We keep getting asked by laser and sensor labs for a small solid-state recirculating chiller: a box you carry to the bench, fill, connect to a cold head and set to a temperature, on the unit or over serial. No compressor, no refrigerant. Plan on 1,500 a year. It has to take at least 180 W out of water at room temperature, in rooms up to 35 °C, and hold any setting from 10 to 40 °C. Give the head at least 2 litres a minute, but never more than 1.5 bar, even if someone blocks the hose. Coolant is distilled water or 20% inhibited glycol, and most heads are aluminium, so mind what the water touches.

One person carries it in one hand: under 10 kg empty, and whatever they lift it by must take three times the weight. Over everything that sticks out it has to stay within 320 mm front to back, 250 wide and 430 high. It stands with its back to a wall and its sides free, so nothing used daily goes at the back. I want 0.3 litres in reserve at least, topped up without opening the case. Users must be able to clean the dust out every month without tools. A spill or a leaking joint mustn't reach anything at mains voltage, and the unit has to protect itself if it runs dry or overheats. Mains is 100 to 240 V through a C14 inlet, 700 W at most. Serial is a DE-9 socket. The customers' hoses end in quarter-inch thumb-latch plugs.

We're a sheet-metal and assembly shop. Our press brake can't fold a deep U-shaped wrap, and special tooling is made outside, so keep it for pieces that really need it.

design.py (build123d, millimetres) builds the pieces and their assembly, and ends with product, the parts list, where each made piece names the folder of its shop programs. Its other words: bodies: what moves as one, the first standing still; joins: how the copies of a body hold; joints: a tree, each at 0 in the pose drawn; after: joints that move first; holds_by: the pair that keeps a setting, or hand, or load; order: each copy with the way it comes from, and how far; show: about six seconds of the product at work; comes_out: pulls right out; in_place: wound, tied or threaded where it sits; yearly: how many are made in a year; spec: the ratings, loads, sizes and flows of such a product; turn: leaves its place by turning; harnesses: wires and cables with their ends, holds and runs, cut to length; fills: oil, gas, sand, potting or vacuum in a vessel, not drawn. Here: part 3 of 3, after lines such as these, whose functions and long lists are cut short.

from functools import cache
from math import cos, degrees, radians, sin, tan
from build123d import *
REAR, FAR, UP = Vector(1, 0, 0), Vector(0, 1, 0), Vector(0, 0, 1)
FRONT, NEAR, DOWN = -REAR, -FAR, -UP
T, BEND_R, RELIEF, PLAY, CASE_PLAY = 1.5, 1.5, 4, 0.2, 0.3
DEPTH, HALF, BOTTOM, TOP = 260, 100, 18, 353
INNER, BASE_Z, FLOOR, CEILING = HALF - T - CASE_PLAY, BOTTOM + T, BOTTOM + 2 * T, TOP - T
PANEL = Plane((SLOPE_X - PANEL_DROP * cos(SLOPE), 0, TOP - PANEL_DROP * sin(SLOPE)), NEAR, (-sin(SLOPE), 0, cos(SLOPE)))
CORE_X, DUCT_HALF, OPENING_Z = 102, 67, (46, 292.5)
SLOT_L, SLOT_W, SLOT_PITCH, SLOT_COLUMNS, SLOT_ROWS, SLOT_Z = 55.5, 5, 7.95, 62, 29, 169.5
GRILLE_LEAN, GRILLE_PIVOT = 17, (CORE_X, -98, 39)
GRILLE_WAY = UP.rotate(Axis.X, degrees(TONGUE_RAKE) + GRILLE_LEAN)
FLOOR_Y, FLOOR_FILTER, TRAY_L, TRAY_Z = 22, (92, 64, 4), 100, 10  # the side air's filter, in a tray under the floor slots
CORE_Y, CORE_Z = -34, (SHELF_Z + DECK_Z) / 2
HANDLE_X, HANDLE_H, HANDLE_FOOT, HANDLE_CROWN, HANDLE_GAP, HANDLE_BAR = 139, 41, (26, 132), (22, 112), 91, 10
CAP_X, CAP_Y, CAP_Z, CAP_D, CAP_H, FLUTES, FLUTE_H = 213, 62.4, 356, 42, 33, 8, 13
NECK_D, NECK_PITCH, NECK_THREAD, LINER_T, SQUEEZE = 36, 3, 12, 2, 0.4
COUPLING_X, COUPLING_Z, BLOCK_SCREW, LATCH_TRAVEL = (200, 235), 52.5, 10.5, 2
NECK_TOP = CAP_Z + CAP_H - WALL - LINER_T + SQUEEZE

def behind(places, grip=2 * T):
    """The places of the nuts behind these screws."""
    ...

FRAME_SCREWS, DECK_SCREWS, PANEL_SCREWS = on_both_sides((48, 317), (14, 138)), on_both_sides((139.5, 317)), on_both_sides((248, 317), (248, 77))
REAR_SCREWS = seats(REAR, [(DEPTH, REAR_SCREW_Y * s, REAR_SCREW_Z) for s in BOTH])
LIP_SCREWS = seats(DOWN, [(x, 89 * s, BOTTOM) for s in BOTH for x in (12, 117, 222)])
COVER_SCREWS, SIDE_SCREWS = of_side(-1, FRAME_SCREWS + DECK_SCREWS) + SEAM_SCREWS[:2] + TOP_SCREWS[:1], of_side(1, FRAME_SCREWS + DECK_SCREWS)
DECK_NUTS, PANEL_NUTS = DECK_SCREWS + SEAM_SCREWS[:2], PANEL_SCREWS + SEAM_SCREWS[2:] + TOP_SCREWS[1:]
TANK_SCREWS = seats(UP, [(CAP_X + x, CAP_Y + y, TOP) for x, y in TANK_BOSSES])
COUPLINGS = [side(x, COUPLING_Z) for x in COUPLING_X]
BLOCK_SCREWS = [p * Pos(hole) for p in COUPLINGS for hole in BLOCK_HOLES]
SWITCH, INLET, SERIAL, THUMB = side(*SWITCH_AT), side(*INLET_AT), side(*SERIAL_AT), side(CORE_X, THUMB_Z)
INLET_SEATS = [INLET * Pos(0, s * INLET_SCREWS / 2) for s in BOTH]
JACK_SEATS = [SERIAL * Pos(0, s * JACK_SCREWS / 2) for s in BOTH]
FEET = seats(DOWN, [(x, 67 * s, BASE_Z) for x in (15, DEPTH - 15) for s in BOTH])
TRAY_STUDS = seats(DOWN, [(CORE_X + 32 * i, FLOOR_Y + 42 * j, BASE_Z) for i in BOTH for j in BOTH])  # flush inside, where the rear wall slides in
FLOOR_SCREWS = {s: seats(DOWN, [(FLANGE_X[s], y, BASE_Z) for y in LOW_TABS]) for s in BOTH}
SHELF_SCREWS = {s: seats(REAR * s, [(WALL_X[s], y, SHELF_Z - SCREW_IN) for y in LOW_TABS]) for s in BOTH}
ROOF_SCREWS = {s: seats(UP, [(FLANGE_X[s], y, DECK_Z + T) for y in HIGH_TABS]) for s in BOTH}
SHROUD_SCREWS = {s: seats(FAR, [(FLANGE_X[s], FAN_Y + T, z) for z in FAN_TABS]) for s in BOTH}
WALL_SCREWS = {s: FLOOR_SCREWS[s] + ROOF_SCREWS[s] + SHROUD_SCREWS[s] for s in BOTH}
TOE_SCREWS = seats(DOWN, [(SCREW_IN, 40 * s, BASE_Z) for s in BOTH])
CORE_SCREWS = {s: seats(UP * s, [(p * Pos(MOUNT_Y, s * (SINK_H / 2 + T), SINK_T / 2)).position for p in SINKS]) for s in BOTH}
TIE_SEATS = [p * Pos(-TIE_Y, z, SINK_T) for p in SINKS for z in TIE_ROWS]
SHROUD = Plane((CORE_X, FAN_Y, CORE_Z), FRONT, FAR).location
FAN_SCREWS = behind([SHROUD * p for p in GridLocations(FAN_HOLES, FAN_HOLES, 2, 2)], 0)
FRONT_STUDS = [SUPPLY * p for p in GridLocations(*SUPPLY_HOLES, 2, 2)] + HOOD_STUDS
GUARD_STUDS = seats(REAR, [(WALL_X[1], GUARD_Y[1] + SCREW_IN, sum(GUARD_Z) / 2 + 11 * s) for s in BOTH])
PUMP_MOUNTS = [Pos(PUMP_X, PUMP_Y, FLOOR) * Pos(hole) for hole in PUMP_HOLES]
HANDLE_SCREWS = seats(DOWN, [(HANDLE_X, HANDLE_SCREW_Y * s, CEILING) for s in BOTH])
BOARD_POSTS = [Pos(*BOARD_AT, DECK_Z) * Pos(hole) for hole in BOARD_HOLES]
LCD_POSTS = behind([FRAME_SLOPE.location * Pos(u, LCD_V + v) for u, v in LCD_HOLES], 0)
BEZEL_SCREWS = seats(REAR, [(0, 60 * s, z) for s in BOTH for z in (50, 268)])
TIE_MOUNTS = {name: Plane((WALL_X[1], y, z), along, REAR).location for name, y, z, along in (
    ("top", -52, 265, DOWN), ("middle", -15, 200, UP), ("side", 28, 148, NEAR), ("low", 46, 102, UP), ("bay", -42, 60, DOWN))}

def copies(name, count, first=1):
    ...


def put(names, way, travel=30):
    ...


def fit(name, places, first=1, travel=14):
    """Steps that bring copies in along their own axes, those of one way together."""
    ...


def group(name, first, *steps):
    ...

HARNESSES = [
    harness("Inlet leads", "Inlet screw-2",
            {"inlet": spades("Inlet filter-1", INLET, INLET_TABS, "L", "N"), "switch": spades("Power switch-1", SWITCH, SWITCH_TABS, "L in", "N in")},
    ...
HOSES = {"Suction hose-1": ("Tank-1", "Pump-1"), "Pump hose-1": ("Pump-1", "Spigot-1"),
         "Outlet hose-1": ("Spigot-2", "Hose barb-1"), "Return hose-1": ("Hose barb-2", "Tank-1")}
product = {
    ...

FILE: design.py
    "joints": [
        {"name": "fan", "type": "hinge", "on": "case", "moves": "rotor", "at": SHROUD.position, "axis": NEAR},
        {"name": "power", "type": "hinge", "on": "case", "moves": "rocker", "at": SWITCH.position, "axis": FRONT, "range": [0, 20], "holds_by": ["Rocker-1", "Power switch-1"]},
        {"name": "cap", "type": "screw", "on": "case", "moves": "cap", "at": [CAP_X, CAP_Y, NECK_TOP], "axis": UP, "pitch": NECK_PITCH, "range": [0, 1500], "comes_out": True},
        {"name": "thumb screw", "type": "screw", "on": "case", "moves": "thumb screw", "at": THUMB.position, "axis": NEAR, "pitch": 0.7, "range": [0, 5400], "comes_out": True},
        # the grille rocks over the shelf's edge until its tongues cock in their slots, and is drawn out along them; its rocking is taken as a turn
        {"name": "grille", "type": "turn-slide", "on": "case", "moves": "grille", "at": GRILLE_PIVOT, "axis": GRILLE_WAY, "about": REAR,
         "range": {"turn": [0, GRILLE_LEAN], "slide": [0, 20]}, "after": {"thumb screw": 5400, "grille.turn": GRILLE_LEAN}, "holds_by": "hand", "comes_out": True},
        {"name": "floor filter", "type": "slide", "on": "case", "moves": "floor filter", "at": [CORE_X, FLOOR_Y, TRAY_Z + T], "axis": FRONT, "range": [0, 170],
         "holds_by": ["Floor filter-1", "Floor seal-1"], "comes_out": True},
        *({"name": name, "type": "slide", "on": "case", "moves": name, "at": p.position, "axis": DOWN, "range": [0, LATCH_TRAVEL]} for name, p in zip(("outlet latch", "return latch"), COUPLINGS)),
    ],
    "harnesses": HARNESSES,
    "fills": [{"in": "Tank-1", "of": "water", "litres": 0.45}],  # neck, plate, pump and hoses hold 0.1 more
    "spec": {
        "size": [289, 219, 394], "grams": 8900, "volts": 230, "watts": 625, "ip": 20, "bar": 0.7, "range_c": [5, 45], "ambient": 40,
        "wetted": ["Cold plate-1", "Plate lid-1", "Tank-1", "Tank lid-1", "Cap liner-1", "Pump-1", "Float switch-1", "Float seal-1", "Water probe-1", "Probe seal-1", *HOSES,
                   *(copy for name in ("Spigot", "Port block", "Hose barb", "Coupling") for copy in copies(name, 2))],
        "meets": ["water", "inhibited glycol"],
        "mates": [["Mains inlet-1", "IEC 60320 C14"], ["Serial socket-1", "DE-9"], *([f"Coupling-{k}", "1/4 inch thumb-latch plug"] for k in (1, 2)),
                  *([f"Port block-{k}", "G1/4"] for k in (1, 2))],
        "flows": [{"of": "water", "bar": 0.7, "in": (COUPLINGS[1] * Pos(0, 0, 15)).position, "out": (COUPLINGS[0] * Pos(0, 0, 15)).position, "bore": 5},
                  {"of": "air", "in": [CORE_X + SLOT_COLUMNS / 2, 1 - HALF, SLOT_Z], "out": [CORE_X + SLOT_COLUMNS / 2, HALF - 1, CORE_Z + SLOT_PITCH / 2]},
                  {"of": "air", "in": [CORE_X, FLOOR_Y, BASE_Z + 1], "out": [CORE_X + SLOT_COLUMNS / 2, HALF - 1, CORE_Z + SLOT_PITCH / 2]}],
        "loads": [{"in": "Cold plate-1", "bar": 1.5}, {"on": "Handle-1", "newtons": 320, "way": UP, "at": [HANDLE_X, 0, TOP + HANDLE_H - HANDLE_BAR]}],
    },
    "order": [
        group("cold plate", "Cold plate-1", put("Plate lid-1", REAR), put(copies("Spigot", 2), REAR)),
        group("front sink", "Sink base-1", put(copies("Fin pack", 4), FRONT)),
        group("rear sink", "Sink base-2", put(copies("Fin pack", 4, 5), REAR)),
        group("shelf", "Shelf-1", *fit("Shelf nut", behind(SHELF_SCREWS[-1] + SHELF_SCREWS[1]))),
        group("core", "@cold plate", put("Plate collar-1", FRONT), put("Front gasket-1", FRONT), put("Rear gasket-1", REAR),
              put(copies("Peltier module", 4), FRONT), put(copies("Peltier module", 4, 5), REAR), put("@front sink", FRONT), put("@rear sink", REAR),
              *fit("Spring washer", TIE_SEATS, travel=55), *fit("Tie screw", TIE_SEATS, travel=95),
              put(copies("Lane plug", 5), FRONT, 55), put(copies("Lane plug", 5, 6), REAR, 55), put("Probe seal-1", FAR),
              put(["Water probe-1", "Thermistor-1", "Thermal cut-out-1", *copies("Sink cut-out", 2)], FAR, 40),
              {"put": ["Sensor seal-1", *copies("Lead seal", 2)], "in_place": "poured"}, put("@shelf", DOWN), *fit("Core screw", CORE_SCREWS[-1])),
        group("front wall", "Front wall-1", *fit("Wall nut", behind(WALL_SCREWS[-1])), put("Grommet-1", FRONT),
              put(copies("Wall stud", 6), REAR), put(["Power supply-1", "Supply hood-1"], FRONT), *fit("Stud nut", FRONT_STUDS, travel=35)),
        group("rear wall", "Rear wall-1", *fit("Wall nut", behind(WALL_SCREWS[1]), 7), put(copies("Wall stud", 2, 7) + copies("Earth stud", 2), FRONT),
              put(["Grommet-2", *copies("Hose grommet", 2), *copies("Tie mount", len(TIE_MOUNTS))], REAR),
              put("Mains guard-1", REAR), *fit("Stud nut", GUARD_STUDS, 7), put("Grommet-6", DOWN, 8)),
        group("deck", "Deck-1", *fit("Deck nut", behind(DECK_NUTS)), put("Grille nut-1", FAR), put(copies("Standoff", 6), DOWN), put(copies("Grommet", 3, 3), UP)),
        group("fan", "Fan plate-1", put(["Fan-1", "Fan rotor-1"], FAR), *fit("Fan screw", FAN_SCREWS, travel=20),
              *({"put": [f"Fan nut-{k}"], "path": [FAR * 10, (p.position - SHROUD.position) / 3]} for k, p in enumerate(FAN_SCREWS, 1)), put("Fan seal-1", FAR)),
        group("pump", "Pump-1", put(copies("Pump mount", 3), DOWN)),
        group("overlay", "Overlay-1", put("Pane-1", -PANEL.z_dir), put("Key board-1", -PANEL.z_dir)),
        group("front", "Front frame-1", *fit("Frame nut", behind(FRAME_SCREWS)), *fit("Toe nut", behind(TOE_SCREWS)), put("Standoff-7", DOWN),
              put(copies("Display standoff", 4), PANEL.z_dir),
              put(["Display-1", "Display glass-1"], -PANEL.z_dir), *fit("Display screw", LCD_POSTS),
              put("Bezel-1", PANEL.z_dir), *fit("Bezel screw", BEZEL_SCREWS), put("@overlay", PANEL.z_dir)),
        group("handle", "Handle-1", *fit("Handle insert", HANDLE_SCREWS)),
        group("cover", "Cover-1", *fit("Inlet nut", behind(INLET_SEATS)), put("@handle", UP),
              *fit("Handle washer", HANDLE_SCREWS), *fit("Handle screw, thread lock", HANDLE_SCREWS)),
        group("tank", "Tank-1", put("Float seal-1", UP, 175), put("Float switch-1", UP, 185), put("Float nut-1", DOWN), put("Tank lid-1", UP),
              {"put": ["Tank jacket-1"], "in_place": "wound"}, put("Tank pad-1", DOWN, 50), put("Neck seal-1", UP, 50)),
        group("rear panel", "Rear panel-1", *fit("Panel nut", behind(PANEL_NUTS)), put("Rear label-1", REAR)),
        *(group(f"port {k}", f"Port block-{k}", put(f"Hose barb-{k}", FAR)) for k in (1, 2)),
        {"put": ["Base-1"]}, *fit("Base nut", behind(LIP_SCREWS + FEET)), put(copies("Tray stud", 4), UP), *fit("Sill nut", behind(REAR_SCREWS)), put("Earth stud-3", FRONT),
        *fit("Foot", FEET), *fit("Foot screw", FEET),
        put("Floor seal-1", DOWN), put("Filter tray-1", DOWN), *fit("Tray nut", TRAY_STUDS),
        put("@pump", UP), *fit("Mount screw, thread lock", behind(PUMP_MOUNTS)), put("Pump hose-1", FRONT),
        put("@rear wall", FRONT, 80), *fit("Wall screw", FLOOR_SCREWS[1], 7),
        put("@core", FRONT, 180), *fit("Shelf screw", SHELF_SCREWS[1], 3),
        {"put": ["@front wall"], "path": [[-5, 0, 0], [0, 0, 4.5], [-60, 0, 0]]}, *fit("Wall screw", FLOOR_SCREWS[-1]), *fit("Shelf screw", SHELF_SCREWS[-1]),
        put("@deck", UP), *fit("Wall screw", ROOF_SCREWS[-1], 3), *fit("Wall screw", ROOF_SCREWS[1], 9), *fit("Core screw", CORE_SCREWS[1], 3),
        put("Control board-1", UP, 40), *fit("Board screw", BOARD_POSTS),
        # hoses are flexed and pushed onto their barbs, with the clamps slid on before and crimped after
        {"put": ["Outlet hose-1"], "in_place": "threaded"}, {"put": copies("Hose clamp", 3, 3), "in_place": "threaded"}, put(copies("Duct sleeve", 2), FAR),
        put("@fan", FAR, 50), *fit("Wall screw", SHROUD_SCREWS[-1], 5), *fit("Wall screw", SHROUD_SCREWS[1], 11),
        put(copies("Earth washer", 2), REAR, 90), put(copies("Earth nut", 2), REAR, 90),
        put("@front", FRONT, 100), *fit("Toe screw", TOE_SCREWS),
        put("@cover", REAR, 270), *fit("Cover screw", COVER_SCREWS), *fit("Earth washer", LIP_SCREWS[:3], 4), *fit("Lip screw", LIP_SCREWS[:3]),
        *({"put": [f"@port {k}"], "path": [[0, 8, 0], [0, 0, 8], [80, 0, 0]]} for k in (1, 2)), *fit("Block screw", BLOCK_SCREWS),
        *(put([f"Coupling-{k}", f"Coupling latch-{k}"], NEAR) for k in (1, 2)),
        put(["Mains inlet-1", "Inlet filter-1"], NEAR, 60), *fit("Inlet screw", INLET_SEATS), put(["Power switch-1", "Rocker-1"], NEAR, 50),
        {"put": ["Serial socket-1", "Serial insert-1"], "path": [[0, 15, 0], [50, 0, 0]]}, *fit("Jack screw", JACK_SEATS),
        {"put": ["@tank"], "path": [[0, 0, -35], [100, 0, 0]]}, *fit("Tank screw", TANK_SCREWS),
        {"put": ["Suction hose-1", "Return hose-1"], "in_place": "threaded"}, {"put": copies("Hose clamp", 2) + copies("Hose clamp", 3, 6), "in_place": "threaded"},
        put("Suction sleeve-1", REAR), {"put": ["Outlet sleeve-1", "Return sleeve-1"], "in_place": "opened"},
        # the loop is filled, run and checked for leaks while the far side and the rear are still open
        put("Cover side-1", FAR), *fit("Cover screw", SIDE_SCREWS, 7), *fit("Earth washer", LIP_SCREWS[3:], 7), *fit("Lip screw", LIP_SCREWS[3:], 4),
        put("@rear panel", REAR), *fit("Panel screw", PANEL_NUTS + REAR_SCREWS),
        put("Earth washer-3", REAR), put("Earth nut-3", REAR), put("Thumb nut-1", REAR),
        put(["Flow label-1", "Class label-1", "Warning label-1", "Seal label-1"], NEAR),
        group("grille", "Grille-1", put("Filter-1", UP, 270)),
        {"put": ["@grille"], "turn": {"at": GRILLE_PIVOT, "axis": REAR, "angle": GRILLE_LEAN}, "path": [GRILLE_WAY * 20, NEAR * 60]},
        put("Thumb screw-1", NEAR),
        put("Floor filter-1", FRONT, 170),
        group("cap", "Cap-1", put("Cap liner-1", DOWN, 40)), put("@cap", UP, 40),
    ],
    "show": [{"move": {"cap": 1500}, "seconds": 1}, {"move": {"cap": 0}, "seconds": 1}, {"move": {"power": 20}, "seconds": 0.5},
             {"light": True, "seconds": 0.5}, {"move": {"fan": 2160}, "seconds": 3, "steady": True}],
}
